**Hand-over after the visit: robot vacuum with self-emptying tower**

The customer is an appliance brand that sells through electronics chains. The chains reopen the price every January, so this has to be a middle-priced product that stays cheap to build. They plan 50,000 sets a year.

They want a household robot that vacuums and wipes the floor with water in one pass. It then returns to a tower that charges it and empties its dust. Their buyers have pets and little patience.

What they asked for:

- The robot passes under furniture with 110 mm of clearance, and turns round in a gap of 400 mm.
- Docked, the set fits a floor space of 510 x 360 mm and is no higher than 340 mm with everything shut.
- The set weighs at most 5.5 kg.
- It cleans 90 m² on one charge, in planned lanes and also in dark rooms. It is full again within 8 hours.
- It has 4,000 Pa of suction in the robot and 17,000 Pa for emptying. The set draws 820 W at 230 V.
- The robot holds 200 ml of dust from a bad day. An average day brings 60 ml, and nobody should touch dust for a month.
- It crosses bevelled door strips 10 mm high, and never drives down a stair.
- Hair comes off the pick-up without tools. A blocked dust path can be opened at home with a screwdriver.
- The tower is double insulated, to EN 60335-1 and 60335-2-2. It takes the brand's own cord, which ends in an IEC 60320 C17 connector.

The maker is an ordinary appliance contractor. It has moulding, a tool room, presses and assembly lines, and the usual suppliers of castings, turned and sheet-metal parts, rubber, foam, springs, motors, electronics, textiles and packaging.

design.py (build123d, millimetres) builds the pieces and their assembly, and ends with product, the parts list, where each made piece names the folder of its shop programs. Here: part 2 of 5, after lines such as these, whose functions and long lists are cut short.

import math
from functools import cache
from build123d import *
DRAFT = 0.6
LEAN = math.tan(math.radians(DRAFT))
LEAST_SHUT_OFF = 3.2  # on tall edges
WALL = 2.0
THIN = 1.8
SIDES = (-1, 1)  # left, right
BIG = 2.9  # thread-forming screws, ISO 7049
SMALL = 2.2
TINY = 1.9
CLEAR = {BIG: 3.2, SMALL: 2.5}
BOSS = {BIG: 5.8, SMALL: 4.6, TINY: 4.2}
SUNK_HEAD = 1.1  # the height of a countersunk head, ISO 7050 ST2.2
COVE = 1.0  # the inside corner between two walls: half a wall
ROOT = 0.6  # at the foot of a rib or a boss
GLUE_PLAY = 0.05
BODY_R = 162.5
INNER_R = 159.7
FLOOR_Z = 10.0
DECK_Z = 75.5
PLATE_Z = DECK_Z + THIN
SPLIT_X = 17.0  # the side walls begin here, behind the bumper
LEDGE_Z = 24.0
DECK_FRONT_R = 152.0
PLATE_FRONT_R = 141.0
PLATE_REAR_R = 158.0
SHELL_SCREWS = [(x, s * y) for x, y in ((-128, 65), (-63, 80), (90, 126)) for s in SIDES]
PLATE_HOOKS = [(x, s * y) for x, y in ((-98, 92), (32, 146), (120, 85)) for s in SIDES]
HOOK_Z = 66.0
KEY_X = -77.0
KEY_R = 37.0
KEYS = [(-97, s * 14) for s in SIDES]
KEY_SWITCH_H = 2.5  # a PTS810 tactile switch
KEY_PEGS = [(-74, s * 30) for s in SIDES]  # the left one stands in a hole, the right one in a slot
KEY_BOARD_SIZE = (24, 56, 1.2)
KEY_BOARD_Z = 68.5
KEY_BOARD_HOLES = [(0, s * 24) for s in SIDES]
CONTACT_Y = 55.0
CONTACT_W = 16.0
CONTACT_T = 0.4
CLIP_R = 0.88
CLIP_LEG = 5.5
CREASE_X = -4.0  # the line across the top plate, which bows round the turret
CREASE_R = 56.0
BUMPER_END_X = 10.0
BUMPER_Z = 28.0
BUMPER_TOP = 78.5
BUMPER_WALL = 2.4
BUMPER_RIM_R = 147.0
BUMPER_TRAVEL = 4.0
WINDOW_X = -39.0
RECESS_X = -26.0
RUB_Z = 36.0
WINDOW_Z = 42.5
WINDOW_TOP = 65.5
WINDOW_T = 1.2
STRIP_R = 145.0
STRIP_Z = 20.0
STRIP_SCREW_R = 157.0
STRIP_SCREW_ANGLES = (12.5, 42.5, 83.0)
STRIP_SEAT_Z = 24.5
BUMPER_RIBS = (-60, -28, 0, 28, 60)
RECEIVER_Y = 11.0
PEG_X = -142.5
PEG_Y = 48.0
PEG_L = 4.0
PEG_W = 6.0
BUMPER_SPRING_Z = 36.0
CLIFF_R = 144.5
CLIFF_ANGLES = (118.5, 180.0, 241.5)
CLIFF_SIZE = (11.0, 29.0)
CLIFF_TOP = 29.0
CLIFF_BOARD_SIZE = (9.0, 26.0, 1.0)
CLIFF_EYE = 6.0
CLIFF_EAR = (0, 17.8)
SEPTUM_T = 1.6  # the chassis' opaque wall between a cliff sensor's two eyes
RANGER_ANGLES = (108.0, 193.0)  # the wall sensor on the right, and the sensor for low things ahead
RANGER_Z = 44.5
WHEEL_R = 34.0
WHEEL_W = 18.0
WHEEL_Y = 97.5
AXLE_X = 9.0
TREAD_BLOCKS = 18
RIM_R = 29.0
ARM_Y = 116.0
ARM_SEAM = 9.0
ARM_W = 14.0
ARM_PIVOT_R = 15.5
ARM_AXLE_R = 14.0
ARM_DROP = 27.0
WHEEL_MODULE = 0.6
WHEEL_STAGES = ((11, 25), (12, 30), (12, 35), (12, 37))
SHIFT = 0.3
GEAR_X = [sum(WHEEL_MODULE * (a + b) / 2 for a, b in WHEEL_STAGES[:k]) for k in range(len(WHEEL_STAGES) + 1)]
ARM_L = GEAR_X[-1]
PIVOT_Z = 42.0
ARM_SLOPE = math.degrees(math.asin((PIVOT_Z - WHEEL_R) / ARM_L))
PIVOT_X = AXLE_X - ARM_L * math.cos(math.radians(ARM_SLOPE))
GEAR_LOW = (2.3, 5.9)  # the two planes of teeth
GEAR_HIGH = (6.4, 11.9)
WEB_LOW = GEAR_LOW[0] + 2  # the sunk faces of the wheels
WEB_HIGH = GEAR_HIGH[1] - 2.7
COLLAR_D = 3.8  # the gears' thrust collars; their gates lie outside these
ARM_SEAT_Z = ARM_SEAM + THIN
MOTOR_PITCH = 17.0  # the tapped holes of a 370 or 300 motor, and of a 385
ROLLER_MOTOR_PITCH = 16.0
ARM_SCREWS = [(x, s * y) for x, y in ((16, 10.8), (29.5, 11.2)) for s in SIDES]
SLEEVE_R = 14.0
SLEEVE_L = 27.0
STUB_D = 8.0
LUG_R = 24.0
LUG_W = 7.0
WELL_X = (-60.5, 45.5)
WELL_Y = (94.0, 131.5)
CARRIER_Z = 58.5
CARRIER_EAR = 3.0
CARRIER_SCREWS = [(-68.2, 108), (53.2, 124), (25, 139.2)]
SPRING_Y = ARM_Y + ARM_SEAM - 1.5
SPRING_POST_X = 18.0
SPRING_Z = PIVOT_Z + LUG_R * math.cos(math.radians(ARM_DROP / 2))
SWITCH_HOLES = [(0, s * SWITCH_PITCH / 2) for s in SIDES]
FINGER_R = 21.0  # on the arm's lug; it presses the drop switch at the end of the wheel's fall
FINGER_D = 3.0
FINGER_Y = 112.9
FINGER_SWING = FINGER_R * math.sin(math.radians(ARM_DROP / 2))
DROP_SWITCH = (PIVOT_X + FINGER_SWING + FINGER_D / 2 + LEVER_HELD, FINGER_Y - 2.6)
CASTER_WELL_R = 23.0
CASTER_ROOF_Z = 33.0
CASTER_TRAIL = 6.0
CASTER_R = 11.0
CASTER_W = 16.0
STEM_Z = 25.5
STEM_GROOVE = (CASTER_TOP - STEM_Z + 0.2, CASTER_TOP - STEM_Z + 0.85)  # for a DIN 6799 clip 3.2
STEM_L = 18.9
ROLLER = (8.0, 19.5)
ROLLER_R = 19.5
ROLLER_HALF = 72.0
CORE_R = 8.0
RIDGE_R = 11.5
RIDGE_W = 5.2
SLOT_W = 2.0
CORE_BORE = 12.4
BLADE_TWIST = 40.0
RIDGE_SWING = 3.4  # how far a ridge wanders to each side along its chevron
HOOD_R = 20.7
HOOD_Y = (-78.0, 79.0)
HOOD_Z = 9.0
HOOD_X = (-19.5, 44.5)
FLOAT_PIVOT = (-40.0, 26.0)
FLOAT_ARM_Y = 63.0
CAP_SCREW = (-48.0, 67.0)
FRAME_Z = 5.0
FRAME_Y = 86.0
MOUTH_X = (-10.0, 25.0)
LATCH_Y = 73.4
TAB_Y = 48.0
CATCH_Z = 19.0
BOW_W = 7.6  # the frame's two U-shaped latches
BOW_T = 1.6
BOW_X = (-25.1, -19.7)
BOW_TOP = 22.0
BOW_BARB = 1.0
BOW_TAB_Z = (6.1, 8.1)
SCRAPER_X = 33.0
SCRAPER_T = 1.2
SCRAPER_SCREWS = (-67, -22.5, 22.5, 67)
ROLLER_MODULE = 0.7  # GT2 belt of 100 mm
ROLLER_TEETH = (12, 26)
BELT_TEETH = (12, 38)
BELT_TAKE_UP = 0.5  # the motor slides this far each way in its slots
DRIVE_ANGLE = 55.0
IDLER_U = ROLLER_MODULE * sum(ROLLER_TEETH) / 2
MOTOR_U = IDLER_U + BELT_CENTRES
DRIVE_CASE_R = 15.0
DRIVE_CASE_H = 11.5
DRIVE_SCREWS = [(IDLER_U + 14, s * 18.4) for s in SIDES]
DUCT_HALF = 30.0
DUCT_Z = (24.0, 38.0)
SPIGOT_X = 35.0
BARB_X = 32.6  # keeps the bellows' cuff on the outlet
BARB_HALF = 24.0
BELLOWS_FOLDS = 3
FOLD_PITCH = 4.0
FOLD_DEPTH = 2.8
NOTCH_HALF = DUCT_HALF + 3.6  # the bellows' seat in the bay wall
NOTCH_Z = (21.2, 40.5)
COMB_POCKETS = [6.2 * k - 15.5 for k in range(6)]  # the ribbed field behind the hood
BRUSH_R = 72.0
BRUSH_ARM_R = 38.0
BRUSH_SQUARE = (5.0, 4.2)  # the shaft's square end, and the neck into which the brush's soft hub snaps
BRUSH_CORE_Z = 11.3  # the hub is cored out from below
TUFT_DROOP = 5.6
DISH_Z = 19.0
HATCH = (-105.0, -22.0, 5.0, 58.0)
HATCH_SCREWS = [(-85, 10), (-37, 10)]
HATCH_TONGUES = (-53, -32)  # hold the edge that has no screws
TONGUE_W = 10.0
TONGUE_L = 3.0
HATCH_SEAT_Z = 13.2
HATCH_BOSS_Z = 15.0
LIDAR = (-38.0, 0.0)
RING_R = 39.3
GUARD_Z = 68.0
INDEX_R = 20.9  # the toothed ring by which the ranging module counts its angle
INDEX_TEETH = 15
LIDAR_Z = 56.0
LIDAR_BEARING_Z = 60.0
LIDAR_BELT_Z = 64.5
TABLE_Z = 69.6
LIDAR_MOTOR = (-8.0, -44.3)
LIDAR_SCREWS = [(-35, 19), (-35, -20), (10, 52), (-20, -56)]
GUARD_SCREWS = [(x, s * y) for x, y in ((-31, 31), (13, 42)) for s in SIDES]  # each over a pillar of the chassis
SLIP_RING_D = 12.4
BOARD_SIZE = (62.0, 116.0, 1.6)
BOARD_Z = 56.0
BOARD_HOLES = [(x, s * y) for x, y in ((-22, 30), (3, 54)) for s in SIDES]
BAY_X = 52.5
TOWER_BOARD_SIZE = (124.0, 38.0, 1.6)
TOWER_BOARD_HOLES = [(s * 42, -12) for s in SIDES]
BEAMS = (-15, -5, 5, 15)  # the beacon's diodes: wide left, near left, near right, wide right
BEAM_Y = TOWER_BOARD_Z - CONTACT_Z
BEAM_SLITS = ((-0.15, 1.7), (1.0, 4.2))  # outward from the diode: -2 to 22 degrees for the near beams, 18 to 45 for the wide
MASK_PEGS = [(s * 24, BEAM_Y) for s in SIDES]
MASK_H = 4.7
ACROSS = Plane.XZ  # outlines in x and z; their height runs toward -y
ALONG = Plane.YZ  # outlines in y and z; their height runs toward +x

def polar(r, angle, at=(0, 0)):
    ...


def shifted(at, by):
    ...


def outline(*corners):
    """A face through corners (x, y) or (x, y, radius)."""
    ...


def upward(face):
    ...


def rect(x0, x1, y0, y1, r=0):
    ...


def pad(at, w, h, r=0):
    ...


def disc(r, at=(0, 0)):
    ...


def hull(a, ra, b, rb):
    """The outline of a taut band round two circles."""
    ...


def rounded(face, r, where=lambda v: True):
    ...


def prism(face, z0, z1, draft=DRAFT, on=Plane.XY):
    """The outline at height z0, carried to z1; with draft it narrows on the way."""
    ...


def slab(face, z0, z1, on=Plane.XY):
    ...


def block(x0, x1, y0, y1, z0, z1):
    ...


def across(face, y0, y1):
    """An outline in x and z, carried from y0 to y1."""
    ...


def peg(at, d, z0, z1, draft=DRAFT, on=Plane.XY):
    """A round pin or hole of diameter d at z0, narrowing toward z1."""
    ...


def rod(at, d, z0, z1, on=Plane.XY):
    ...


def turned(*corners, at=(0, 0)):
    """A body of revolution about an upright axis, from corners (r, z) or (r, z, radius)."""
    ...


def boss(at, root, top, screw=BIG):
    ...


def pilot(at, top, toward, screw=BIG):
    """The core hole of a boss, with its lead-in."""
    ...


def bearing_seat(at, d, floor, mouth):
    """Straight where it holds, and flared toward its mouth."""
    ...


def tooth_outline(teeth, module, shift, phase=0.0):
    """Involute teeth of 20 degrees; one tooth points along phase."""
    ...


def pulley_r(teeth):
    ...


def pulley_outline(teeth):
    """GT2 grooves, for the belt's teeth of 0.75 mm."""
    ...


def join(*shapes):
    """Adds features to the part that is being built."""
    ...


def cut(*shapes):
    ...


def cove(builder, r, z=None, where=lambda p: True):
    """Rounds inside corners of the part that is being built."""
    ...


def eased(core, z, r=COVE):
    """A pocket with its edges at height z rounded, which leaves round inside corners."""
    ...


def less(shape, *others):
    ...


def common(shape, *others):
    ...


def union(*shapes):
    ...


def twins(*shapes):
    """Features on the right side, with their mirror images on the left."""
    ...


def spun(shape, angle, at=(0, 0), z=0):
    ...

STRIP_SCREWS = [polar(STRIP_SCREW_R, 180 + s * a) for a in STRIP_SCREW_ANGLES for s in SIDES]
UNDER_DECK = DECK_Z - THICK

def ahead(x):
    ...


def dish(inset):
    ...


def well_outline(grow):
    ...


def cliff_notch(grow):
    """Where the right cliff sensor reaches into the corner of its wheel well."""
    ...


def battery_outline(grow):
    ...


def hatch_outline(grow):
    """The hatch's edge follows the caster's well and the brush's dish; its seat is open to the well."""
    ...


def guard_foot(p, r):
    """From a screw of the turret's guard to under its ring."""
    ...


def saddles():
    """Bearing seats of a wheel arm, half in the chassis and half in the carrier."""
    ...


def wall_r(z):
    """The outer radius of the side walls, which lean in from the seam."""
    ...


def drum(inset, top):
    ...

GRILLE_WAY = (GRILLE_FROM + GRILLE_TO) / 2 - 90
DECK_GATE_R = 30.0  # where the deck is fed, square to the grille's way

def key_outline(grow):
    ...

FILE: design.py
def make_top_plate():
    """The lid that shows on top; it hooks into the deck."""
    with BuildPart() as plate:
        edge = lambda r: turned((0, DECK_Z), (r, DECK_Z), (r, PLATE_Z - 1), (r - 1.5, PLATE_Z), (0, PLATE_Z))
        join(edge(PLATE_FRONT_R), common(edge(PLATE_REAR_R), block(SPLIT_X + 0.6, 200, -200, 200, 0, 90)))
        cut(rod(LIDAR, 2 * RING_R + 0.6, 70, 80), slab(key_outline(0.3), 70, 80))
        crease = lambda grow: rounded(rect(-200, CREASE_X + grow, -200, 200) + disc(CREASE_R + grow, LIDAR), 20 - grow,
                                      lambda v: abs(v.X - CREASE_X) < 1 and abs(v.Y) < CREASE_R)
        cut(slab(crease(0.5) - crease(-0.5), PLATE_Z - 0.3, 80))
        cut(gate_dimple(polar(DECK_GATE_R, GRILLE_WAY + 90), DECK_Z, 1))
        for x, y in PLATE_HOOKS:
            s = math.copysign(1, y)
            barb = [(-0.7, DECK_Z + 0.1), (0.7, DECK_Z + 0.1), (0.6, HOOK_Z - 0.05), (1.4, HOOK_Z - 0.05), (1.4, HOOK_Z - 0.6),
                    (0.3, HOOK_Z - 3), (-0.55, HOOK_Z - 3)]
            join(common(slab(outline(*[(y + s * u, z) for u, z in barb]), x - 5, x + 5, ALONG),
                        prism(pad((x, y), 8, 8), DECK_Z + 0.1, HOOK_Z - 4)))
    return plate.part


def make_button_pad():
    """Two keys that bend on one plate."""
    tip = KEY_BOARD_Z + KEY_BOARD_SIZE[2] + KEY_SWITCH_H + 0.2
    with BuildPart() as keys:
        join(slab(key_outline(0), DECK_Z + 0.5, PLATE_Z))
        cut(block(KEY_X - KEY_R - 1, KEY_X - 6, -0.5, 0.5, 70, 80))
        join([rod(p, 6, DECK_Z + 0.6, DECK_Z) for p in KEY_PEGS],
             [rod(p, 2.9, DECK_Z, tip) for p in KEY_PEGS],
             [peg(p, 3, DECK_Z + 0.6, tip) for p in KEYS])
    return keys.part


def make_charging_plate():
    """A clip that grips the lower edge of the rear band."""
    with BuildPart() as clip:
        fold = lambda r, top: hull((0, 0), r, (0, 20), r) & rect(-5, 5, -5, top)
        join(across(fold(CLIP_R + CONTACT_T, CLIP_LEG) - fold(CLIP_R, CLIP_LEG + 1), -CONTACT_W / 2, CONTACT_W / 2))
    return clip.part


def bumper_room(grow):
    """The inside of the bumper; its ends open out toward the rear."""
    r, flare = wall_r(20) - BUMPER_WALL + grow, 90 + DRAFT
    end = polar(r, flare)
    return prism(upward(Face(Wire([Edge.make_three_point_arc(end, (-r, 0), (end[0], -end[1])),
                                   *Wire.make_polygon(
                                       [(end[0], -end[1]), (end[0] + 30, -end[1] - 30 * LEAN), (end[0] + 30, end[1] + 30 * LEAN), end],
                                       close=False).edges()]))),
                 20, BUMPER_TOP - WALL + grow)


def make_bumper():
    """The front half of the side wall, which slides back against two springs."""
    with BuildPart() as bumper:
        join(turned((0, BUMPER_Z), (wall_r(RUB_Z) - 0.1, BUMPER_Z), (wall_r(RUB_Z), RUB_Z), (wall_r(BUMPER_TOP), BUMPER_TOP, 1.5),
                    (0, BUMPER_TOP)))
        cut(bumper_room(0),
            rod((0, 0), 2 * BUMPER_RIM_R, 70, 80),
            prism(rect(BUMPER_END_X, 200, -200, 200), RUB_Z, 80, -DRAFT),
            prism(rect(BUMPER_END_X, 200, -200, 200), RUB_Z, 20, -DRAFT))
        skin = less(drum(-1, 80), drum(WINDOW_T, 81))
        cut(common(skin, across(outline((-200, RUB_Z), (RECESS_X, RUB_Z, 5), (RECESS_X, WINDOW_TOP, 5), (-200, WINDOW_TOP)), -200, 200)))
        join(common(turned((wall_r(RUB_Z) - 2, RUB_Z), (BODY_R + 1.25, RUB_Z), (BODY_R + 1.18, WINDOW_Z, 0.6),
                           (wall_r(RUB_Z) - 2, WINDOW_Z)),
                    ahead(WINDOW_X - 1)))
        # bosses for the strip, and the apertures for the infrared receiver and the rangers
        join([spun(prism(outline((STRIP_SCREW_R - 2.4, -2.4, 2.2), (BODY_R - 1.5, -2.4), (BODY_R - 1.5, 2.4),
                                 (STRIP_SCREW_R - 2.4, 2.4, 2.2)),
                         RUB_Z - 0.5, BUMPER_Z),
                   180 + s * a)
              for a in STRIP_SCREW_ANGLES for s in SIDES])
        join([spun(slab(rect(BUMPER_RIM_R + 0.5, BODY_R - 2, -0.7, 0.7), DECK_Z + 0.15, BUMPER_TOP - 1), 180 + a) for a in BUMPER_RIBS])  # ribs that ride on the deck
        # the middle ribs meet the deck's edge at the end of the stroke, and so take a knock high up
        join([spun(slab(rect(DECK_FRONT_R + BUMPER_TRAVEL * math.cos(math.radians(a)) + 0.05, BODY_R - 2, -0.7, 0.7), UNDER_DECK,
                        DECK_Z + 1),
                   180 + a)
              for a in BUMPER_RIBS[1:-1]])
        cut([pilot(p, BUMPER_Z, RUB_Z + 1, SMALL) for p in STRIP_SCREWS],
            slab(rect(RECEIVER_Y - 16, RECEIVER_Y + 16, BOARD_Z - 1, WINDOW_TOP - 1.5, 2), -170, -100, ALONG))
        (wall_x, _), (_, ahead_y) = [polar(INNER_R, a) for a in RANGER_ANGLES]
        cut(across(rect(wall_x - 8, wall_x + 6, RANGER_Z, WINDOW_TOP - 1.5, 2), 100, 170),
            slab(rect(ahead_y - 6, ahead_y + 6, RANGER_Z, WINDOW_TOP - 1.5, 2), -170, -100, ALONG))
    return bumper.part


def make_bumper_window():
    with BuildPart() as window:
        join(common(less(drum(0, 80), drum(WINDOW_T, 81)), block(-200, WINDOW_X - 0.2, -200, 200, WINDOW_Z + 0.15, WINDOW_TOP - 0.15)))
    return window.part


def make_bumper_strip():
    """Screwed under the bumper, it keeps it on the chassis."""
    with BuildPart() as strip:
        join(turned((STRIP_R, STRIP_Z - 1.5), (STRIP_R + 5, STRIP_Z - 1.5, 3), (STRIP_R + 8, STRIP_Z + 0.5, 2),
                    (BODY_R - 2, STRIP_Z + 1.5, 1.5), (BODY_R - 0.2, STRIP_Z + 3.5), (BODY_R - 0.1, BUMPER_Z), (BODY_R - 2.1, BUMPER_Z),
                    (BODY_R - 2.4, STRIP_Z + 3.4, COVE), (STRIP_R + 7.5, STRIP_Z + 2.4), (STRIP_R + 4.4, STRIP_Z + 0.4),
                    (STRIP_R, STRIP_Z + 0.4)))
        cut(prism(rect(BUMPER_END_X, 200, -200, 200), BUMPER_Z, 0, -DRAFT))
        join([spun(prism(outline((STRIP_SCREW_R - 3.3, -3.4, 3), (BODY_R - 1.7, -3.4), (BODY_R - 1.7, 3.4), (STRIP_SCREW_R - 3.3, 3.4, 3)),
                         BUMPER_Z, STRIP_Z + 2.3, -DRAFT),
                   180 + s * a)
              for a in STRIP_SCREW_ANGLES for s in SIDES])
        # pegs that guide the bumper, take its springs and carry the flags of the collision sensors
        join(twins(prism(rect(PEG_X, PEG_X + PEG_L, PEG_Y - PEG_W / 2 - 1.2, PEG_Y + PEG_W / 2 + 1.2), STRIP_Z + 0.1, LEDGE_Z - 0.15),
                   prism(rect(PEG_X + 0.15, PEG_X + PEG_L - 0.15, PEG_Y - PEG_W / 2, PEG_Y + PEG_W / 2), LEDGE_Z - 0.5,
                         BUMPER_SPRING_Z + 5),
                   prism(rect(PEG_X + 0.5, PEG_X + PEG_L - 0.5, PEG_Y - 0.8, PEG_Y + 0.8), BUMPER_SPRING_Z + 5, BOARD_Z - 4)))
        cut([slab(spun(pad((CLIFF_R, 0), CLIFF_SIZE[0] + 2, CLIFF_SIZE[1] + 4, 4), a, (-dx, 0)), 0, 26) for a in CLIFF_ANGLES
             for dx in (0, BUMPER_TRAVEL - 0.5)],
            [rod(p, 7.4, 0, 26) for p in SHELL_SCREWS[:2]])
        cut([peg(p, 4.6, STRIP_SEAT_Z, 15, -DRAFT) for p in STRIP_SCREWS], [rod(p, CLEAR[SMALL], 20, 30) for p in STRIP_SCREWS])
    return strip.part


def make_battery_hatch():
    with BuildPart() as hatch:
        join(slab(hatch_outline(0), FLOOR_Z, FLOOR_Z + THIN), [peg(p, 6.8, FLOOR_Z + 1, HATCH_BOSS_Z) for p in HATCH_SCREWS])
        join(less(slab(battery_outline(-0.3), FLOOR_Z + 1, FLOOR_Z + 3), slab(battery_outline(-1.5), 0, 20), dish(1)))  # locating lip
        # tongues that lie on the chassis' floor
        tongue = outline((HATCH[3] - 4, FLOOR_Z + THIN), (HATCH[3] + TONGUE_L, FLOOR_Z + THIN), (HATCH[3] + TONGUE_L - 0.8, FLOOR_Z + 3.5),
                         (HATCH[3] - 3.6, FLOOR_Z + 3.5))
        join([slab(tongue, x - TONGUE_W / 2, x + TONGUE_W / 2, ALONG) for x in HATCH_TONGUES])
        cut([peg(p, 4.8, FLOOR_Z - 0.1, HATCH_SEAT_Z) for p in HATCH_SCREWS], [rod(p, CLEAR[SMALL], 12, 16) for p in HATCH_SCREWS])
    return hatch.part


def make_cliff_lens():
    """Two cups on one flange; the chassis' septum stands between them."""
    w, l, gap = CLIFF_SIZE[0] - 3.6, CLIFF_SIZE[1] - 3.6, SEPTUM_T / 2 + 0.1
    with BuildPart() as lens:
        join(twins(prism(rounded(rect(-w / 2, w / 2, gap, l / 2), 1.8, lambda v: v.Y > l / 4), 0.1, -9.5)),
             slab(pad((0, 0), w + 3, l + 3, 2), 0, 1.2),
             slab(rect(-2.8, 2.8, l / 2 + 0.7, CLIFF_EAR[1] + 2.8, 1.2), 0, WALL))
        cut(twins(prism(rect(1.2 - w / 2, w / 2 - 1.2, gap + 1.2, l / 2 - 1.2, 0.8), 1.3, -8.3)),
            slab(pad((0, 0), w + 0.2, 2 * gap), -1, 3),
            rod(CLIFF_EAR, CLEAR[SMALL], -1, 3))
        join([turned((0, -9.4), (2.2, -9.4), (1.6, -10.1), (0, -10.4), at=(0, s * CLIFF_EYE)) for s in SIDES])
    return lens.part


def make_pivot_cap():
    # keeps a pivot of the roller housing in its slot
    with BuildPart() as cap:
        reach = FLOAT_PIVOT[0] - CAP_SCREW[0] + 6
        join(slab(rect(-3, reach + 1.9, -2.4, 2.4, 1.5), 0, WALL), slab(rect(reach + 0.2, reach + 1.9, -0.9, 0.9), 0, -2.5))
        cut(rod((0, 0), CLEAR[SMALL], -1, 3))
    return cap.part


def bare_board(size, holes, d, r=2):
    with BuildPart() as board:
        with BuildSketch():
            RectangleRounded(size[0], size[1], r)
            if holes:
                with Locations(*holes):
                    Circle(d / 2, mode=Mode.SUBTRACT)
        extrude(amount=size[2])
    return board.part


def make_main_board():
    return bare_board(BOARD_SIZE, BOARD_HOLES, 3.2, 4)


def make_button_board():
    return bare_board(KEY_BOARD_SIZE, KEY_BOARD_HOLES, 2.4)


def make_cliff_board():
    return bare_board(CLIFF_BOARD_SIZE, [], 0, 1)


def make_tower_board():
    with BuildPart() as board:
        add(bare_board(TOWER_BOARD_SIZE, TOWER_BOARD_HOLES + MASK_PEGS, 2.4))
        cut([rod((s * CONTACT_Y, BEAM_Y), 2, -1, 3) for s in SIDES])
    return board.part


def make_beacon_mask():
    # a chamber and a slit for each diode, so that the beams part at the tower's centre line
    with BuildPart() as mask:
        join(prism(pad((0, BEAM_Y), 2 * BEAMS[-1] + 11.4, 8.6, 1), 0, MASK_H),
             slab(hull(MASK_PEGS[0], 2.4, MASK_PEGS[1], 2.4), 0, 1.4),
             [rod(p, 2.4 - GLUE_PLAY, 0.5, -TOWER_BOARD_SIZE[2]) for p in MASK_PEGS])
        cut([eased(prism(pad((x, BEAM_Y), 8.8, 6.2, COVE), -0.1, MASK_H - 1.1), MASK_H - 1.1, ROOT) for x in BEAMS])
        cut([slab(rect(*sorted((s * (x + near), s * (x + far))), BEAM_Y - 2, BEAM_Y + 2), 1, 9)
             for x, (near, far) in zip(BEAMS[2:], BEAM_SLITS) for s in SIDES])
    return mask.part


# ---------------------------------------------------------------- wheels and caster
# An arm's own frame: x from the pivot to the axle, z outward from the gear case's floor; y is up on the left arm.

LUG_ANGLE = 90 + ARM_DROP / 2 + ARM_SLOPE
BUSH_D = 8.0
BUSH_L = 4.0
AXLE_D = 4.0
AXLE_END_D = 3.6  # with its knurl it passes the bushes
AXLE_STEP_Z = THIN + 0.15
PIN_D = 2.0
AXLE_BOSS = -9.5
AXLE_HEAD = (6.8, 1.3)
PIN_Z = 0.6  # the gear pins are shut in between blind holes
PIN_L = 12.8
WHEEL_FROM = WHEEL_Y - ARM_Y


def arm_outline(inset):
    return hull((0, 0), ARM_PIVOT_R - inset, (ARM_L, 0), ARM_AXLE_R - inset)


def arm_bosses(z0, z1):
    """Screw bosses, each tied to the wall."""
    return [prism(outline((x - 2.2, y - math.copysign(2.2, y), 2), (x + 2.2, y - math.copysign(2.2, y), 2),
                          (x + 2.2, y + math.copysign(2.9, y)), (x - 2.2, y + math.copysign(2.9, y))),
                  z0, z1, -DRAFT)
            for x, y in ARM_SCREWS]

def make_left_arm_case():
    """A gear case that swings about its motor and carries the wheel at its end."""
    with BuildPart() as case:
        join(prism(arm_outline(-0.1), 0, ARM_SEAM), rod((ARM_L, 0), 2 * RIM_R - 2, 0, THIN))
        cut(prism(arm_outline(1.7), ARM_SEAM + 0.1, THIN))
        cove(case, COVE, THIN)
        join(arm_bosses(ARM_SEAM, 1),
             spun(slab(outline((ARM_PIVOT_R - 1, -LUG_W / 2), (LUG_R + 4, -LUG_W / 2, 3), (LUG_R + 4, LUG_W / 2, 3),
                               (ARM_PIVOT_R - 1, LUG_W / 2)),
                       ARM_SEAM - 3, ARM_SEAM),
                  LUG_ANGLE))
        join(spun(across(outline((ARM_PIVOT_R - 1, 0), (ARM_PIVOT_R + 0.2, 0), (ARM_PIVOT_R + 0.3, ARM_SEAM - 3),
                                 (ARM_PIVOT_R - 1, ARM_SEAM - 3)),
                         -LUG_W / 2, LUG_W / 2),
                  LUG_ANGLE))
        # the switch's finger, the motor sleeve, which is the inner journal, and the axle's boss
        join(peg(polar(FINGER_R, LUG_ANGLE), FINGER_D + 0.15, ARM_SEAM - 2.5, FINGER_Y - ARM_Y))
        join(less(peg((0, 0), 2 * SLEEVE_R + 0.15, 0, -SLEEVE_L), peg((0, 0), 24.6, 0, -SLEEVE_L - 1, -DRAFT)),
             peg((ARM_L, 0), BUSH_D + 3.6, 0, AXLE_BOSS))
        cove(case, COVE, 0, lambda p: math.hypot(p.X, p.Y) > SLEEVE_R)
        cut(bearing_seat((ARM_L, 0), BUSH_D - 0.08, AXLE_BOSS + BUSH_L, AXLE_BOSS),
            bearing_seat((ARM_L, 0), BUSH_D - 0.08, THIN - BUSH_L, THIN),
            peg((ARM_L, 0), 6.4, 3, AXLE_BOSS))
        cut(rod((0, 0), 6.2, -1, 3),
            [rod((0, s * MOTOR_PITCH / 2), 2.3, -1, 3) for s in SIDES],
            [rod((x, 0), PIN_D + 0.02, PIN_Z, 3) for x in GEAR_X[1:-1]])
        cut([pilot(p, ARM_SEAM, 1.2, SMALL) for p in ARM_SCREWS], rod(polar(LUG_R, LUG_ANGLE), 2.6, 0, ARM_W))
    return case.part


def make_right_arm_case():
    with BuildPart() as case:
        add(make_left_arm_case())
        mirror(about=Plane.XZ, mode=Mode.REPLACE)
    return case.part


def gate_dimple(at, z, way):
    """Room for the vestige of the gate of a piece that lies against this face; way is 1 if the dimple goes up."""
    return peg(at, 10, z - way * 0.1, z + way * 0.6, 45)


def gate_groove(at, land, z):
    """A ring round a thrust face, in which the vestige of a gear's gate runs free."""
    return less(rod(at, land + 4, z - 1, z + 0.6), rod(at, land, z - 2, z + 1))


def make_arm_cover():
    roof = ARM_W - THIN
    with BuildPart() as cover:
        join(prism(arm_outline(0), ARM_SEAM, ARM_W))
        fillet(cover.edges().group_by(Axis.Z)[-1], 0.8)
        cut(prism(arm_outline(1.7), ARM_SEAM - 0.1, roof))
        join([prism(rect(x - 3.1, x + 3.1, *sorted((y - math.copysign(3.1, y), y + math.copysign(2.6, y))), 2.6), ARM_SEAM, roof + 0.5,
                    -DRAFT)
              for x, y in ARM_SCREWS],
             peg((0, 0), STUB_D, ARM_W - 0.5, ARM_W + 4.5))
        cut([peg(p, 4.5, ARM_SEAT_Z, ARM_W + 1, -DRAFT) for p in ARM_SCREWS], [rod(p, CLEAR[SMALL], 0, ARM_W) for p in ARM_SCREWS])
        cut([rod((x, 0), PIN_D + 0.05, roof - 1, PIN_Z + PIN_L + 0.1) for x in GEAR_X[1:-1]],
            [gate_groove((x, 0), COLLAR_D - 0.2, roof) for x in GEAR_X[1:]],
            peg((0, 0), STUB_D - 3.6, roof - 0.1, ARM_W + 2.8))
    return cover.part


def cluster(stage):
    """A wheel of one stage and the pinion of the next, on one hub. Wheels show a gap to the motor, pinions a tooth to the axle."""
    wheel, pinion = WHEEL_STAGES[stage][1], WHEEL_STAGES[stage + 1][0]
    low = stage % 2 == 0
    with BuildPart() as gear:
        join(slab(tooth_outline(wheel, WHEEL_MODULE, -SHIFT, 180 + 180 / wheel), *(GEAR_LOW if low else GEAR_HIGH)))
        join(slab(tooth_outline(pinion, WHEEL_MODULE, SHIFT), *((GEAR_LOW[1], GEAR_HIGH[1]) if low else (GEAR_LOW[0], GEAR_HIGH[0]))))
        join(rod((0, 0), COLLAR_D, THIN + 0.15, ARM_W - THIN - 0.15))
        web = WHEEL_MODULE * wheel / 2 - 2.3
        cut(less(rod((0, 0), 2 * web, *((0, WEB_LOW) if low else (WEB_HIGH, ARM_W))), rod((0, 0), 6, 0, ARM_W)),
            rod((0, 0), PIN_D + 0.15, 0, ARM_W))
    return gear.part


def make_first_gear():
    return cluster(0)


def make_second_gear():
    return cluster(1)


def make_third_gear():
    return cluster(2)


def make_motor_pinion():
    with BuildPart() as pinion:
        join(slab(tooth_outline(WHEEL_STAGES[0][0], WHEEL_MODULE, SHIFT), GEAR_LOW[0], GEAR_LOW[1] + 0.3))
        cut(rod((0, 0), 1.95, 0, ARM_W))
    return pinion.part


def make_axle_gear():
    teeth = WHEEL_STAGES[-1][1]
    with BuildPart() as gear:
        join(slab(tooth_outline(teeth, WHEEL_MODULE, -SHIFT, 180 + 180 / teeth), *GEAR_HIGH), peg((0, 0), 6.4, GEAR_HIGH[0], AXLE_STEP_Z))
        cut(less(rod((0, 0), 17.4, WEB_HIGH, ARM_W), rod((0, 0), 7.6, 0, ARM_W)), rod((0, 0), AXLE_END_D - 0.08, 0, ARM_W))
    return gear.part


def make_wheel_axle():
    """Knurled for the hub under its head, and for the gear on its thinner end."""
    with BuildPart() as axle:
        r, end, head = AXLE_D / 2, AXLE_END_D / 2, WHEEL_FROM + AXLE_HEAD[1]
        join(turned((0, WHEEL_FROM), (AXLE_HEAD[0] / 2, WHEEL_FROM, 0.3), (AXLE_HEAD[0] / 2, head), (r, head), (r, AXLE_STEP_Z - 0.2),
                    (end, AXLE_STEP_Z), (end, GEAR_HIGH[1] - 0.5), (end - 0.4, GEAR_HIGH[1]), (0, GEAR_HIGH[1])))
    return axle.part


def make_wheel_hub():
    outer = WHEEL_FROM + WHEEL_W
    with BuildPart() as hub:
        with BuildSketch(Plane.XZ):
            Polygon((0, WHEEL_FROM), (RIM_R - 0.2, WHEEL_FROM), (RIM_R, outer), (RIM_R - 1.6, outer), (RIM_R - 2, WHEEL_FROM + WALL),
                    (5.5, WHEEL_FROM + WALL), (5.4, WHEEL_FROM + 3), (4.1, WHEEL_FROM + 3.2), (4, AXLE_BOSS - 0.2), (0, AXLE_BOSS - 0.2),
                    align=None)
        revolve(axis=Axis.Z)
        cove(hub, COVE, WHEEL_FROM + WALL, lambda p: math.hypot(p.X, p.Y) > RIM_R / 2)
        join([spun(prism(rect(3.5, RIM_R - 1.5, -0.65, 0.65), WHEEL_FROM + 1, AXLE_BOSS - 1), a) for a in range(0, 360, 60)])
        cut(rod((0, 0), AXLE_D - 0.05, -30, 0), rod((0, 0), AXLE_HEAD[0] + 0.6, -30, WHEEL_FROM + AXLE_HEAD[1]))
    return hub.part


def make_tyre():
    outer, middle, base = WHEEL_FROM + WHEEL_W, WHEEL_FROM + WHEEL_W / 2, WHEEL_R - 2.2
    with BuildPart() as tyre:
        join(turned((RIM_R - 0.2, WHEEL_FROM), (base - 0.1, WHEEL_FROM), (base, middle), (base - 0.1, outer), (RIM_R, outer)))
        lug = outline((base - 1, -3.4), (WHEEL_R - 0.1, -2.5), (WHEEL_R - 0.1, 2.5), (base - 1, 3.4))
        join([spun(prism(lug, middle, end), ARM_SLOPE - 90 + (k + row / 2) * 360 / TREAD_BLOCKS)
              for row, end in enumerate((outer, WHEEL_FROM)) for k in range(TREAD_BLOCKS)])
    return tyre.part


def make_right_carrier():
    # the hood that closes a wheel well and holds the arm in its saddles
    hood_y, hood_r, roof = ARM_Y + 2.4, WHEEL_R + 2.2, CARRIER_Z + THIN
    reach = LUG_W / 2 / math.cos(math.radians(ARM_DROP / 2)) + (roof - PIVOT_Z) * math.tan(math.radians(ARM_DROP / 2)) + 0.05
    arch = lambda r: rod((AXLE_X, WHEEL_R), 2 * r, -200, 0, ACROSS)
    with BuildPart() as carrier:
        join(prism(well_outline(WALL), PIVOT_Z, roof),
             common(prism(rect(-50, 70, WELL_Y[0] - 1.9, hood_y + 1.7), roof - 1, 80), arch(hood_r + 1.6),
                    prism(well_outline(WALL), PIVOT_Z, 80)))
        join([slab(hull(p, 3.6, toward, 3.6), PIVOT_Z, PIVOT_Z + CARRIER_EAR)
              for p, toward in zip(CARRIER_SCREWS,
                                   [(WELL_X[0], CARRIER_SCREWS[0][1]), (WELL_X[1], CARRIER_SCREWS[1][1]),
                                    (CARRIER_SCREWS[2][0], WELL_Y[1])])])
        cut(eased(prism(well_outline(0), PIVOT_Z - 0.1, CARRIER_Z), CARRIER_Z),
            common(prism(rect(-50, 70, WELL_Y[0] + 0.3, hood_y), CARRIER_Z - 1, 80), arch(hood_r)))
        cut(saddles(),
            block(PIVOT_X - reach - 3.2, PIVOT_X + reach, SPRING_Y - 2.4, SPRING_Y + 2.4, CARRIER_Z - 1, roof + 1),
            [rod(p, CLEAR[BIG], 40, 50) for p in CARRIER_SCREWS])
        join(prism(rect(SPRING_POST_X, SPRING_POST_X + 2.6, SPRING_Y - 1.6, SPRING_Y + 1.6), roof - 0.5, SPRING_Z + 4.5),
             prism(rect(SPRING_POST_X + 2, SPRING_POST_X + 16, SPRING_Y - 1, SPRING_Y + 1), roof - 0.5, SPRING_Z + 1))
        join(prism(rect(SPRING_POST_X + 0.2, SPRING_POST_X + 2.4, hood_y + 1, WELL_Y[1] + 1), roof - 0.5, SPRING_Z - 1),
             prism(rect(-30, 40, WELL_Y[1] - 2.6, WELL_Y[1] - 0.8), roof - 0.5, SPRING_Z - 1))
        cove(carrier, ROOT, roof, lambda p: p.Y > hood_y + 1)
        join(prism(rect(AXLE_X + 0.8, AXLE_X + 3.2, SPRING_Y - 3, WELL_Y[1] + 0.6), CARRIER_Z + 0.5, WHEEL_R + ARM_AXLE_R + 0.08))  # the arm rests against this rib
        join(prism((well_outline(WALL) - well_outline(0.1)) & cliff_notch(0), PIVOT_Z, CLIFF_TOP + 3))  # closes the well over the cliff sensor
        holes = [shifted(DROP_SWITCH, p) for p in SWITCH_HOLES]
        join([peg(p, BOSS[TINY], roof - 1, roof - 5.4) for p in holes])
        cut([pilot(p, roof, roof - 4.4, TINY) for p in holes],
            slab(pad((PIVOT_X - FINGER_SWING, FINGER_Y + 4), FINGER_D + 1.4, 9), CARRIER_Z - 1, roof + 1))
    return carrier.part


def make_left_carrier():
    with BuildPart() as carrier:
        add(make_right_carrier())
        mirror(about=Plane.XZ, mode=Mode.REPLACE)
    return carrier.part


def caster_cone(inset, low, top):
    """The fork's drum with the fairing that runs down to the roller."""
    r, knee = CASTER_WELL_R - 1 - inset, 14.5 + inset * 0.6
    nose = Solid.make_loft([disc(15 - inset * 1.2, (CASTER_TRAIL, 0)).outer_wire().moved(Pos(0, 0, low)),
                            disc(r - 0.2).outer_wire().moved(Pos(0, 0, knee))],
                           ruled=True)
    return union(nose, peg((0, 0), 2 * r - 0.4, knee, top, -DRAFT))


def make_caster_fork():
    pocket = lambda grow: pad((CASTER_TRAIL, 0), 2 * CASTER_R + 1.6 + 2 * grow, CASTER_W + 1.2 + 2 * grow, 3 + grow)
    top = CASTER_ROOF_Z - 2
    with BuildPart() as fork:
        join(caster_cone(0, 6.5, top))
        cut(less(caster_cone(1.7, 8.3, top + 1), prism(pocket(1.7), 5, STEM_Z), prism(rect(CASTER_TRAIL + 8, 40, -30, 30), 5, STEM_Z)))
        join(peg((0, 0), 8, STEM_Z - 0.5, CASTER_ROOF_Z - 0.1))
        cove(fork, ROOT, STEM_Z, lambda p: math.hypot(p.X, p.Y) < 5)
        cut(eased(prism(pocket(0), 6, STEM_Z - THIN), STEM_Z - THIN),
            rod((0, 0), AXLE_D - 0.08, STEM_Z, 40),
            rod((CASTER_TRAIL, CASTER_R), 2.95, -30, 30, ACROSS))
    return fork.part


def make_caster_roller():
    half = CASTER_W / 2
    with BuildPart() as roller:
        with BuildSketch(Plane.XZ):
            with BuildLine():
                ThreePointArc((CASTER_R - 2.2, -half), (CASTER_R, 0), (CASTER_R - 2.2, half))
                Polyline((CASTER_R - 2.2, half), (7.4, half), (7.2, WALL / 2), (3.5, WALL / 2), (3.3, half + 0.3), (1.6, half + 0.3), (1.6, -half - 0.3),
                         (3.3, -half - 0.3), (3.5, -WALL / 2), (7.2, -WALL / 2), (7.4, -half), (CASTER_R - 2.2, -half))
            make_face()
        revolve(axis=Axis.Z)
    return roller.part


def dowel(d, length):
    with BuildPart() as pin:
        join(turned((0, 0), (d / 2 - 0.15, 0), (d / 2, 0.3), (d / 2, length - 0.3), (d / 2 - 0.15, length), (0, length)))
    return pin.part


def make_caster_pin():
    """Knurled at one end, for the fork."""
    return dowel(3, 32)


def make_caster_stem():
    """Knurled at its foot; the groove takes a DIN 6799 clip."""
    r, (low, high), top = AXLE_D / 2, STEM_GROOVE, STEM_L
    with BuildPart() as stem:
        join(turned((0, 0), (r - 0.3, 0), (r, 0.4), (r, low), (1.6, low), (1.6, high), (r, high), (r, top - 0.4), (r - 0.3, top), (0, top)))
    return stem.part


# ---------------------------------------------------------------- main roller
# The drive's own frame: x from the roller to the motor, z outward from the housing's left end.

SPUR_Z = (WALL + 0.4, 6.0)
BELT_Z = (6.4, 10.9)
EAR_Z = 9.2
SQUARE = 6.4
BEARING_Z = -4.0
IDLER_PIN_Z = (-1.9, 12.1)
MOTOR_PAD = 0.3
CORE_HALF = 76.5
CORE_END = 71.2
PLUG_L = 7.5
LIP_T = 0.8  # the bellows' sealing lip
LIP_W = 3.0
LIP_RISE = 1.4
LIP_RIM = 0.6
BELLOWS_END = BAY_X + 0.1 + LIP_T


def hood_outline(grow, low):
    r = HOOD_R + grow
    return hull(ROLLER, r, (ROLLER[0], -20), r + 0.5) & rect(-50, 60, low, 60)


def comb_pockets():
    roof = HOOD_Z + WALL + 2.4
    return [eased(prism(rect(ROLLER[0] + HOOD_R + 2.2, HOOD_X[1] - 1.7, y - 2.4, y + 2.4, COVE), HOOD_Z - 0.1, roof), roof, ROOT) for y in COMB_POCKETS]


def plug_notch(end=90):
    """Takes the roller's idle end."""
    return across(outline((ROLLER[0] - 4.9, 0), (ROLLER[0] + 4.9, 0), (ROLLER[0] + 4.6, ROLLER[1] + 4.6), (ROLLER[0] - 4.6, ROLLER[1] + 4.6)),
                  HOOD_Y[1] - 1, end)


def make_roller_housing():
    """The hood over the roller; it floats on two arms and leads the air to the dust box."""
    (x0, x1), (y0, y1), top = HOOD_X, HOOD_Y, HOOD_Z + WALL
    with BuildPart() as housing:
        join(common(across(hood_outline(THIN, HOOD_Z), y0, 90), prism(rect(-60, 70, y0 - 1, y1 + 2.3), HOOD_Z, 50)),
             block(x0, x1, y0, FRAME_Y, HOOD_Z, top),
             block(ROLLER[0], SCRAPER_X + 4, y0 + 4, -y0 - 4, HOOD_Z, top + 0.6),
             prism(duct_section(2), ROLLER[0] + 6, SPIGOT_X, on=ALONG))
        cove(housing, COVE, top + 0.6)
        cove(housing, COVE, top, lambda p: p.X < ROLLER[0] or p.Y > y1)
        cove(housing, ROOT, where=lambda p: p.Z > ROLLER[1])
        # swing arms with their pivots, and the stirrups and catches of the frame
        stirrup = lambda grow, r: rect(BOW_X[0] - 0.2 - grow, x0 + grow, LATCH_Y - BOW_W / 2 - 0.3 - grow, LATCH_Y + BOW_W / 2 + 0.3 + grow, r)
        arm = common(prism(rect(-50, ROLLER[0] - 10, FLOAT_ARM_Y - 1.3, FLOAT_ARM_Y + 1.3), HOOD_Z, 40),
                     across(outline((FLOAT_PIVOT[0] - 4, FLOAT_PIVOT[1] - 4, 3), (x0 - 1.1, FLOAT_PIVOT[1] - 4), (x0 + 0.2, top - 1),
                                    (0, top - 1), (0, 34), (FLOAT_PIVOT[0] - 4, FLOAT_PIVOT[1] + 4, 3)),
                            0, 90))
        join(twins(arm, rod(FLOAT_PIVOT, 5, -FLOAT_ARM_Y, -CAP_SCREW[1] - 2.5, ACROSS),
                   slab(stirrup(THIN, 2) - stirrup(0, 0), HOOD_Z, top),
                   prism(rect(x1 - 1.7, x1, TAB_Y - 4, TAB_Y + 4), top - 0.5, CATCH_Z)))
        cut(common(across(hood_outline(0, 0), y0 - 1, 90), prism(rect(-60, 70, y0 - 3, y1 + 0.3), 0, 50)),
            prism(duct_section(0), ROLLER[0] + 4, SPIGOT_X + 1, -DRAFT, ALONG))
        cut(plug_notch())
        spigot_top = DUCT_Z[1] + 0.3
        join(across(outline((BARB_X, spigot_top - 0.5), (SPIGOT_X - 0.4, spigot_top - 0.5), (SPIGOT_X - 0.4, spigot_top), (BARB_X + 0.5, spigot_top + 0.7),
                            (BARB_X, spigot_top + 0.7)),
                    -BARB_HALF, BARB_HALF),
             prism(rect(COMB_POCKETS[0] - 4, COMB_POCKETS[-1] + 4, top - 1, top + 4.4), ROLLER[0] + HOOD_R + 1, x1, on=ALONG))
        cut(comb_pockets())
        cut([rod((SCRAPER_X, y), BOSS[SMALL] + 0.6, HOOD_Z - 1, HOOD_Z + 1.4) for y in SCRAPER_SCREWS])  # takes the bosses of the scraper's screws
    return housing.part


def drive_outline(inset):
    return hull((0, 0), 12 - inset, (IDLER_U, 0), DRIVE_CASE_R - inset) + hull(
        (IDLER_U, 0), DRIVE_CASE_R - inset, (MOTOR_U, 0), DRIVE_CASE_R - inset)


def drive_ears(r):
    return [hull(p, r, (p[0], math.copysign(DRIVE_CASE_R - 1, p[1])), r) for p in DRIVE_SCREWS]


def motor_slot(y, d):
    """The motor is drawn back in its slots until the belt is taut."""
    return hull((MOTOR_U - BELT_TAKE_UP, y), d / 2, (MOTOR_U + BELT_TAKE_UP, y), d / 2)


def make_drive_case():
    # closes the housing's left end, and carries motor, belt and gears
    with BuildPart() as case:
        end_wall = hood_outline(THIN, HOOD_Z).faces()[0].moved(Rot(0, 0, -DRIVE_ANGLE) * Pos(-ROLLER[0], -ROLLER[1]))
        join(prism(drive_outline(0), 0, DRIVE_CASE_H),
             slab(end_wall, 0, WALL),
             [prism(ear, 0, EAR_Z) for ear in drive_ears(2.3)],
             peg((0, 0), 24.6, 0, -3),
             prism(hull((10, 0), 3, (IDLER_U + 0.5, 0), 3), 0, IDLER_PIN_Z[0] - 1))
        cut(prism(drive_outline(1.7), DRIVE_CASE_H + 0.1, WALL),
            peg((0, 0), 21 + GLUE_PLAY, BEARING_Z + 5, -4, -DRAFT),
            rod((0, 0), 18, -4, 3))
        join([slab(motor_slot(s * ROLLER_MOTOR_PITCH / 2, 5.4), 1, WALL + MOTOR_PAD) for s in SIDES])
        cut(slab(motor_slot(0, 10.2), -1, 3),
            [slab(motor_slot(s * ROLLER_MOTOR_PITCH / 2, 2.8), -1, 3) for s in SIDES],
            peg((IDLER_U, 0), 2.91, IDLER_PIN_Z[0], 3, -DRAFT),
            [pilot(p, EAR_Z, 1.2, SMALL) for p in DRIVE_SCREWS])
    return case.part


def make_drive_cover():
    with BuildPart() as cover:
        join([slab(face, DRIVE_CASE_H, DRIVE_CASE_H + 1.6) for face in (drive_outline(0.1), *drive_ears(3.3))],
             [rod(p, 6.5, EAR_Z, DRIVE_CASE_H) for p in DRIVE_SCREWS])
        cut([rod(p, 4.4, EAR_Z + THIN, 20) for p in DRIVE_SCREWS],
            [rod(p, CLEAR[SMALL], 0, 20) for p in DRIVE_SCREWS],
            rod((IDLER_U, 0), 3.05, 0, IDLER_PIN_Z[1] + 0.05),
            gate_groove((IDLER_U, 0), 4.8, DRIVE_CASE_H),
            slab(motor_slot(0, 2.9), 0, 20))
    return cover.part


def make_roller_gear():
    # runs in a 6801 bearing, shut in by the idler pulley; its square socket takes the roller
    teeth = ROLLER_TEETH[1]
    with BuildPart() as gear:
        join(slab(tooth_outline(teeth, ROLLER_MODULE, -SHIFT, 180 / teeth), *SPUR_Z),
             rod((0, 0), 14, SPUR_Z[0], BEARING_Z + 5),
             rod((0, 0), 12.08, WALL, BEARING_Z))
        cut(prism(pad((0, 0), SQUARE + 0.35, SQUARE + 0.35), BEARING_Z - 0.1, SPUR_Z[1] - 1.6))
    return gear.part


def make_idler_pulley():
    # GT2 pulley and pinion on one hub
    with BuildPart() as idler:
        join(slab(tooth_outline(ROLLER_TEETH[0], ROLLER_MODULE, SHIFT, 180), WALL + 0.15, BELT_Z[0]),
             slab(pulley_outline(BELT_TEETH[1]), *BELT_Z),
             rod((0, 0), 7.6, BELT_Z[1], DRIVE_CASE_H - 0.15))
        cut(less(rod((0, 0), 19, BELT_Z[0] + THIN, 20), rod((0, 0), 7.6, 0, 20)), rod((0, 0), 3.15, 0, 20))
    return idler.part


def make_motor_pulley():
    with BuildPart() as pulley:
        join(slab(pulley_outline(BELT_TEETH[0]), *BELT_Z), rod((0, 0), 10, BELT_Z[0] - 1, BELT_Z[0]))
        cut(rod((0, 0), 2.25, 0, 20))
    return pulley.part


def make_toothed_belt():
    band = lambda grow: hull((IDLER_U, 0), pulley_r(BELT_TEETH[1]) + grow, (MOTOR_U, 0), pulley_r(BELT_TEETH[0]) + grow)
    with BuildPart() as belt:
        join(slab(band(0.65) - band(0.01), BELT_Z[0] + 0.25, BELT_Z[1] - 0.25))
    return belt.part


# The roller's own frame: z along its axis, toward the driven left end.
def chevron_band(width, end):
    """The course of a ridge that stands along +x, in y and z."""
    course = [(RIDGE_SWING, -end), (-RIDGE_SWING, 0), (RIDGE_SWING, end)]
    return outline(*[(y + width / 2, z) for y, z in course], *[(y - width / 2, z) for y, z in reversed(course)])


def core_bores(end=CORE_END + 0.1):
    return [peg((0, 0), CORE_BORE + 2 * (end - CORE_END) * LEAN, s * end, s * 1.1) for s in SIDES]


def make_roller_core():
    """A tube with four chevron ridges, each slotted for a blade or a strip of bristles."""
    ridge = common(prism(chevron_band(RIDGE_W + 0.2, CORE_END + 0.2), 4, RIDGE_R + 1, on=ALONG), rod((0, 0), 2 * RIDGE_R, -CORE_END, CORE_END))
    slot = less(prism(chevron_band(SLOT_W + 0.1, CORE_END + 0.2), RIDGE_R + 1, 5, on=ALONG), rod((0, 0), 2 * CORE_R + 0.4, -80, 80))
    with BuildPart() as core:
        Cylinder(CORE_R, 2 * CORE_END)
        join([spun(ridge, a) for a in range(0, 360, 90)])
        cut([spun(slot, a) for a in range(0, 360, 90)], core_bores())
    return core.part


def roller_plug(flange):
    """Welded into an end of the core, it shuts the slots and keeps hair off the bearing."""
    r = CORE_BORE / 2 - 0.02
    return turned((0, flange), (13, flange - 0.1), (13, 0), (r, 0), (r - PLUG_L * LEAN, 0.4 - PLUG_L), (r - 0.4, -PLUG_L),
                  (r - 1.6, -PLUG_L), (r - 1.7, 0), (0, 0))


def make_drive_plug():
    flange, shank = 1.8, 5.6
    with BuildPart() as plug:
        join(roller_plug(flange), slab(pad((0, 0), SQUARE, SQUARE), 1, shank), prism(pad((0, 0), SQUARE, SQUARE), shank, shank + 1.2, 15))
        cut(peg((0, 0), 3.4, -0.1, shank - 0.6))
    return plug.part


def make_idle_plug():
    hub = CORE_HALF - CORE_END
    with BuildPart() as plug:
        join(roller_plug(2.2), peg((0, 0), 7, 1, hub), peg((0, 0), 6, 1, -PLUG_L - 1))
        cut(rod((0, 0), 2.95, hub - 12, hub + 1))
    return plug.part


def make_roller_pin():
    # knurled where it sits in the idle plug
    return dowel(3, 18)


def along_chevron(section):
    """A body through section(offset, angle), which gives its corners where the slot lies at that offset and the strip leans at that angle."""
    wires = [Wire.make_polygon([(*p, (ROLLER_HALF - 1) * t) for p in section(RIDGE_SWING * (2 * t - 1), BLADE_TWIST * (t - 0.5))])
             for t in (0, 0.25, 0.5, 0.75, 1)]
    half = Solid.make_loft(wires)
    return union(half, half.mirror(Plane.XY))


def rooted_strip(r, tip):
    """Its root is bonded in the slot, 3 mm deep; above the ridge it stands radially, and ends tip wide at radius r."""
    def section(offset, angle):
        root = [[(math.sqrt(at ** 2 - y ** 2), y) for at in (CORE_R + 0.3, RIDGE_R + 0.1)]
                for y in (offset - SLOT_W / 2 + GLUE_PLAY, offset + SLOT_W / 2 - GLUE_PLAY)]
        return [*root[0], *[polar(r, angle + s * math.degrees(tip / 2 / r)) for s in SIDES], *reversed(root[1])]
    return along_chevron(section)


def make_roller_blade():
    with BuildPart() as blade:
        join(rooted_strip(ROLLER_R - 0.3, 1))
    return blade.part


def make_bristle_strip():
    with BuildPart() as strip:
        join(rooted_strip(ROLLER_R, 4.8))
    return strip.part


def make_bearing_cap():
    with BuildPart() as cap:
        join(rod((0, 0), 16, 0, 1.7), prism(pad((0, 0), 9, 9, 1), 1.7, 7))
        cut(rod((0, 0), 5.92, -1, 4), rod((0, 0), 4.2, 0, 8))
    return cap.part


def frame_hook(x, y):
    """Hangs on a catch at the housing's rear edge."""
    edge = [(-0.3, HOOD_Z - 2.5), (-0.45, CATCH_Z + 0.1), (0.7, CATCH_Z + 0.1), (0.7, CATCH_Z + 0.7), (-0.6, CATCH_Z + 3),
            (-1.6, CATCH_Z + 3), (-1.8, HOOD_Z - 2.5)]
    return common(across(outline(*[(x - u, z) for u, z in edge]), y - 5, y + 5), prism(pad((x, y), 12, 7.4), HOOD_Z - 3, 30))


def bow_outline(inset, low):
    x0, x1, top = BOW_X[0] + inset, BOW_X[1] - inset, BOW_TOP - inset
    lean, r = (top - low) * LEAN, (x1 - x0) / 2 - 0.25
    return outline((x0, low), (x1, low), (x1 - lean, top, r), (x0 + lean, top, r))


def bow_section(face):
    """An outline in x and z, as wide as a latch, which narrows toward its bend."""
    plan = pad((BOW_X[0], LATCH_Y), 20, BOW_W)
    return common(across(face, 0, FRAME_Y), union(prism(plan, HOOD_Z, BOW_TOP + 1, LEAST_SHUT_OFF), slab(plan, 0, HOOD_Z)))


def frame_latch():
    """A spring bow whose free leg has the barb and the finger tab; pressed toward the roller, it lets go of the housing's stirrup."""
    (x0, x1), seat, sides = BOW_X, HOOD_Z + WALL + 0.1, (LATCH_Y - BOW_W / 2, LATCH_Y + BOW_W / 2)
    barb = outline((x0 + 0.5, seat), (x0 - BOW_BARB, seat), (x0 - BOW_BARB, seat + 0.6), (x0 + 0.5, seat + 4))
    return union(bow_section(bow_outline(0, BOW_TAB_Z[0]) + barb - bow_outline(BOW_T, FRAME_Z)),
                 slab(rounded(rect(x0 - 2.6, x0 + 1, *sides), 1.5, lambda v: v.X < x0), *BOW_TAB_Z),
                 block(x1 - 1, x1 + THIN, *sides, *BOW_TAB_Z))


def make_roller_frame():
    x0 = HOOD_X[0] - 0.4
    x1 = HOOD_X[1] + 1.9
    low = FRAME_Z
    plate = FRAME_Z + THIN
    side = lambda inset: across(
        outline((x0 + inset * 1.6, HOOD_Z + inset), (x0 + inset * 1.6, HOOD_Z - 1 + inset * 0.7), (x0 + 6 + inset * 0.3, low + inset),
                (x1 - 2 - inset * 0.4, low + inset), (x1 - inset, low + 1.5 + inset * 0.6), (x1 - inset, HOOD_Z + inset)),
        -100, 100)
    with BuildPart() as frame:
        join(common(side(0), prism(rect(x0 - 1, x1 + 1, -FRAME_Y, FRAME_Y), HOOD_Z, 0)))
        cut(common(side(THIN), block(-30, 60, -FRAME_Y - 1, FRAME_Y - THIN, 0, 20)),
            prism(rect(*MOUTH_X, -ROLLER_HALF - 3, ROLLER_HALF + 3, 1.5), low - 0.1, 20, -8))
        cut(slab(rect(MOUTH_X[0] - 2.6, MOUTH_X[1] - 0.5, -ROLLER_HALF - 6, ROLLER_HALF + 6, 1.5), low - 1, low + 0.5))
        join(twins(frame_latch(), frame_hook(HOOD_X[1], TAB_Y)))
        join([boss((SCRAPER_X, y), plate - 0.5, HOOD_Z + 1.3, SMALL) for y in SCRAPER_SCREWS],
             prism(pad((ROLLER[0], HOOD_Y[1] + 1.8), 7, 2.4), plate - 0.5, ROLLER[1] - 4.6),
             twins(block(x1 - 3.4, x1 - 1, TAB_Y - 3.7, TAB_Y + 3.7, plate - 0.5, HOOD_Z)))
        cut([pilot((SCRAPER_X, y), low, HOOD_Z + 2, SMALL) for y in SCRAPER_SCREWS])
    return frame.part


def make_scraper():
    low = FRAME_Z - SCRAPER_T
    with BuildPart() as scraper:
        join(across(outline((MOUTH_X[1], FRAME_Z), (SCRAPER_X + 5, FRAME_Z), (SCRAPER_X + 5, low), (MOUTH_X[1] + 2.4, low),
                            (MOUTH_X[1] + 0.9, 0.9), (MOUTH_X[1] + 0.1, 0.9)),
                    -ROLLER_HALF - 2, ROLLER_HALF + 2))
        # countersunk for ISO 7050 heads, so that no steel comes near the floor
        cut([(rod((SCRAPER_X, y), CLEAR[SMALL], 0, 9), peg((SCRAPER_X, y), SMALL + 2 * SUNK_HEAD, low, low + SUNK_HEAD, 45))
             for y in SCRAPER_SCREWS])
    return scraper.part


def make_lint_pad():
    with BuildPart() as lint:
        with BuildSketch():
            RectangleRounded(6, 22, 0.8)
        extrude(amount=2)
    return lint.part


def duct_section(grow):
    return rect(-DUCT_HALF - grow, DUCT_HALF + grow, DUCT_Z[0] - grow + 1.5, DUCT_Z[1] + grow - 1.5, 2 + grow)


def bellows_run(wall):
    """The cuff is stretched over the housing's outlet."""
    folds = [(SPIGOT_X + 0.6 + k * FOLD_PITCH / 2, 1.6 + k % 2 * FOLD_DEPTH) for k in range(2 * BELLOWS_FOLDS + 1)]
    run = [(SPIGOT_X - 4, 1.6), *folds, (BELLOWS_END, 1.6)]
    return Solid.make_loft([duct_section(grow + wall).outer_wire().moved(Pos(x, 0, 0) * ALONG.location) for x, grow in run], ruled=True)


def neck_section(grow):
    return rect(-NOTCH_HALF - grow, NOTCH_HALF + grow, NOTCH_Z[0] - grow, NOTCH_Z[1] + grow, 0.5 + grow)


def lip_flare(x):
    """Opens out from the bellows' neck at x toward the drawer."""
    return Solid.make_loft([neck_section(grow).outer_wire().moved(Pos(x + rise, 0, 0) * ALONG.location)
                            for rise, grow in ((0, 0), (LIP_RISE, LIP_W), (LIP_RISE + LIP_RIM, LIP_W))], ruled=True)


def make_bellows():
    # 40 Shore A, its folds 0.7 thick, so that they yield to the roller module's weight
    # a flange and a flared lip grip the bay wall; the drawer bends the lip back, and the vacuum presses it on
    with BuildPart() as bellows:
        join(bellows_run(1.2),
             slab(neck_section(LIP_W), BAY_X - 3.5, BAY_X - 2, ALONG),
             slab(neck_section(0), BAY_X - 2, BELLOWS_END - LIP_T, ALONG),
             lip_flare(BELLOWS_END - LIP_T))
        cut(bellows_run(0), lip_flare(BELLOWS_END))
        # the inner folds end in flats
        cut(slab(duct_section(1.85), SPIGOT_X + FOLD_PITCH / 2, SPIGOT_X + (BELLOWS_FOLDS - 0.5) * FOLD_PITCH, ALONG))
    return bellows.part


# ---------------------------------------------------------------- side brush

BRUSH_ARMS = (0, 120, 240)
HUB_Z = DISH_Z - 10


def brush_shaft(grow):
    """The square end of the side brush's shaft, with its neck; grown, it is the socket in the brush."""
    (wide, neck), ridge = BRUSH_SQUARE, HUB_Z + 4.8
    square = lambda w: pad((0, 0), w + 2 * grow, w + 2 * grow)
    return union(prism(square(wide), ridge, HUB_Z + 4, 25), prism(square(wide), ridge, ridge + 0.7, 35),
                 slab(square(neck), ridge - 0.4, ridge + 1.8), slab(square(wide), ridge + 1.4 - grow, DISH_Z))


def make_bristle_tuft():
    """A fan of nylon bristles, its root moulded into an arm."""
    with BuildPart() as tuft:
        slope = Pos(BRUSH_ARM_R - 6, 0, 4.6) * Rot(0, TUFT_DROOP, 0)
        reach = BRUSH_R - BRUSH_ARM_R + 6
        fan = [(8, -1.4)] + [p for k in range(5)
                             for p in ((reach, -5.3 + k * 2.2), (reach, -3.5 + k * 2.2), (22, -1.8 + k * 1.2))][:-1] + [(8, 1.4)]
        join(slab(outline((0, -1.4), *fan, (0, 1.4)), -0.7, 0.7).moved(slope))
    return tuft.part

def make_side_brush():
    with BuildPart() as brush:
        join(turned((0, 0), (6, 0, 4), (10.7, 3, 3), (11, 5.5), (10.9, 9), (9.2, 9), (8.8, 4.4), (4.7, 3.6), (4.5, 9),
                    (0, 9)).moved(Pos(0, 0, HUB_Z)))
        arm = outline((8.9, HUB_Z + 4.2), (14, HUB_Z + 4.2, 3), (26, 3.5, 6), (BRUSH_ARM_R, 2.1), (BRUSH_ARM_R, 5.9), (27, 6.9, 6),
                      (15.2, HUB_Z + 7, 5), (9.4, HUB_Z + 7))
        join([spun(across(arm, -2.5, 2.5), a) for a in BRUSH_ARMS])
        cut(brush_shaft(GLUE_PLAY),
            rod((0, 0), 6, 0, BRUSH_CORE_Z),
            [spun(make_bristle_tuft(), a) for a in BRUSH_ARMS])
    return brush.part


# ---------------------------------------------------------------- lidar, about its own axis

def make_lidar_base():
    # seats the 6804 bearing, the slip ring and the motor; the guard's feet hand a load on the turret straight down to the chassis
    top = LIDAR_Z + WALL
    with BuildPart() as base:
        join(slab(outline((-39, -36, 3), (-25, -61, 4), (4, -61, 6), (24, -42, 6), (24, 47, 4), (11, 59, 6), (-8, 36), (-39, 36, 4)),
                  LIDAR_Z, top),
             peg((0, 0), 35.8, top, LIDAR_BEARING_Z + 5),
             [boss(p, top, GUARD_Z, SMALL) for p in GUARD_SCREWS],
             [prism(guard_foot(p, 1.1), GUARD_Z, top, -DRAFT) for p in GUARD_SCREWS])
        teeth = less(peg((0, 0), 2 * INDEX_R + 1.25, top, TABLE_Z - THIN - 1.2), peg((0, 0), 2 * INDEX_R - 1.25, top - 0.1, 70, -DRAFT))
        # one short tooth marks the rear
        gaps = [spun(prism(rect(15, 30, -2.2, 2.2 + (k == 0) * 1.6), TABLE_Z - THIN - 3.6, TABLE_Z, -2), k * 360 / INDEX_TEETH)
                for k in range(INDEX_TEETH)]
        join(less(teeth, gaps))
        cut(peg((0, 0), 32 + GLUE_PLAY, LIDAR_BEARING_Z, LIDAR_BEARING_Z + 6, -DRAFT),
            peg((0, 0), 29.5, top - 0.5, 70, -DRAFT),
            rod((0, 0), SLIP_RING_D + GLUE_PLAY, 50, 70),
            [pilot(p, GUARD_Z, top, SMALL) for p in GUARD_SCREWS],
            [rod(p, CLEAR[SMALL], 50, 70) for p in LIDAR_SCREWS])
        cut(rod(LIDAR_MOTOR, 6.2, 50, 70), [rod(shifted(LIDAR_MOTOR, (s * MOTOR_PITCH / 2, 0)), 2.3, 50, 70) for s in SIDES])
    return base.part


def cord_groove(r):
    """Corners of the V that takes the round belt at pitch radius r, from below."""
    return [(r + 0.7, LIDAR_BELT_Z - 1.35), (r - 0.75, LIDAR_BELT_Z - 0.5), (r - 0.75, LIDAR_BELT_Z + 0.5), (r + 0.7, LIDAR_BELT_Z + 1.35)]
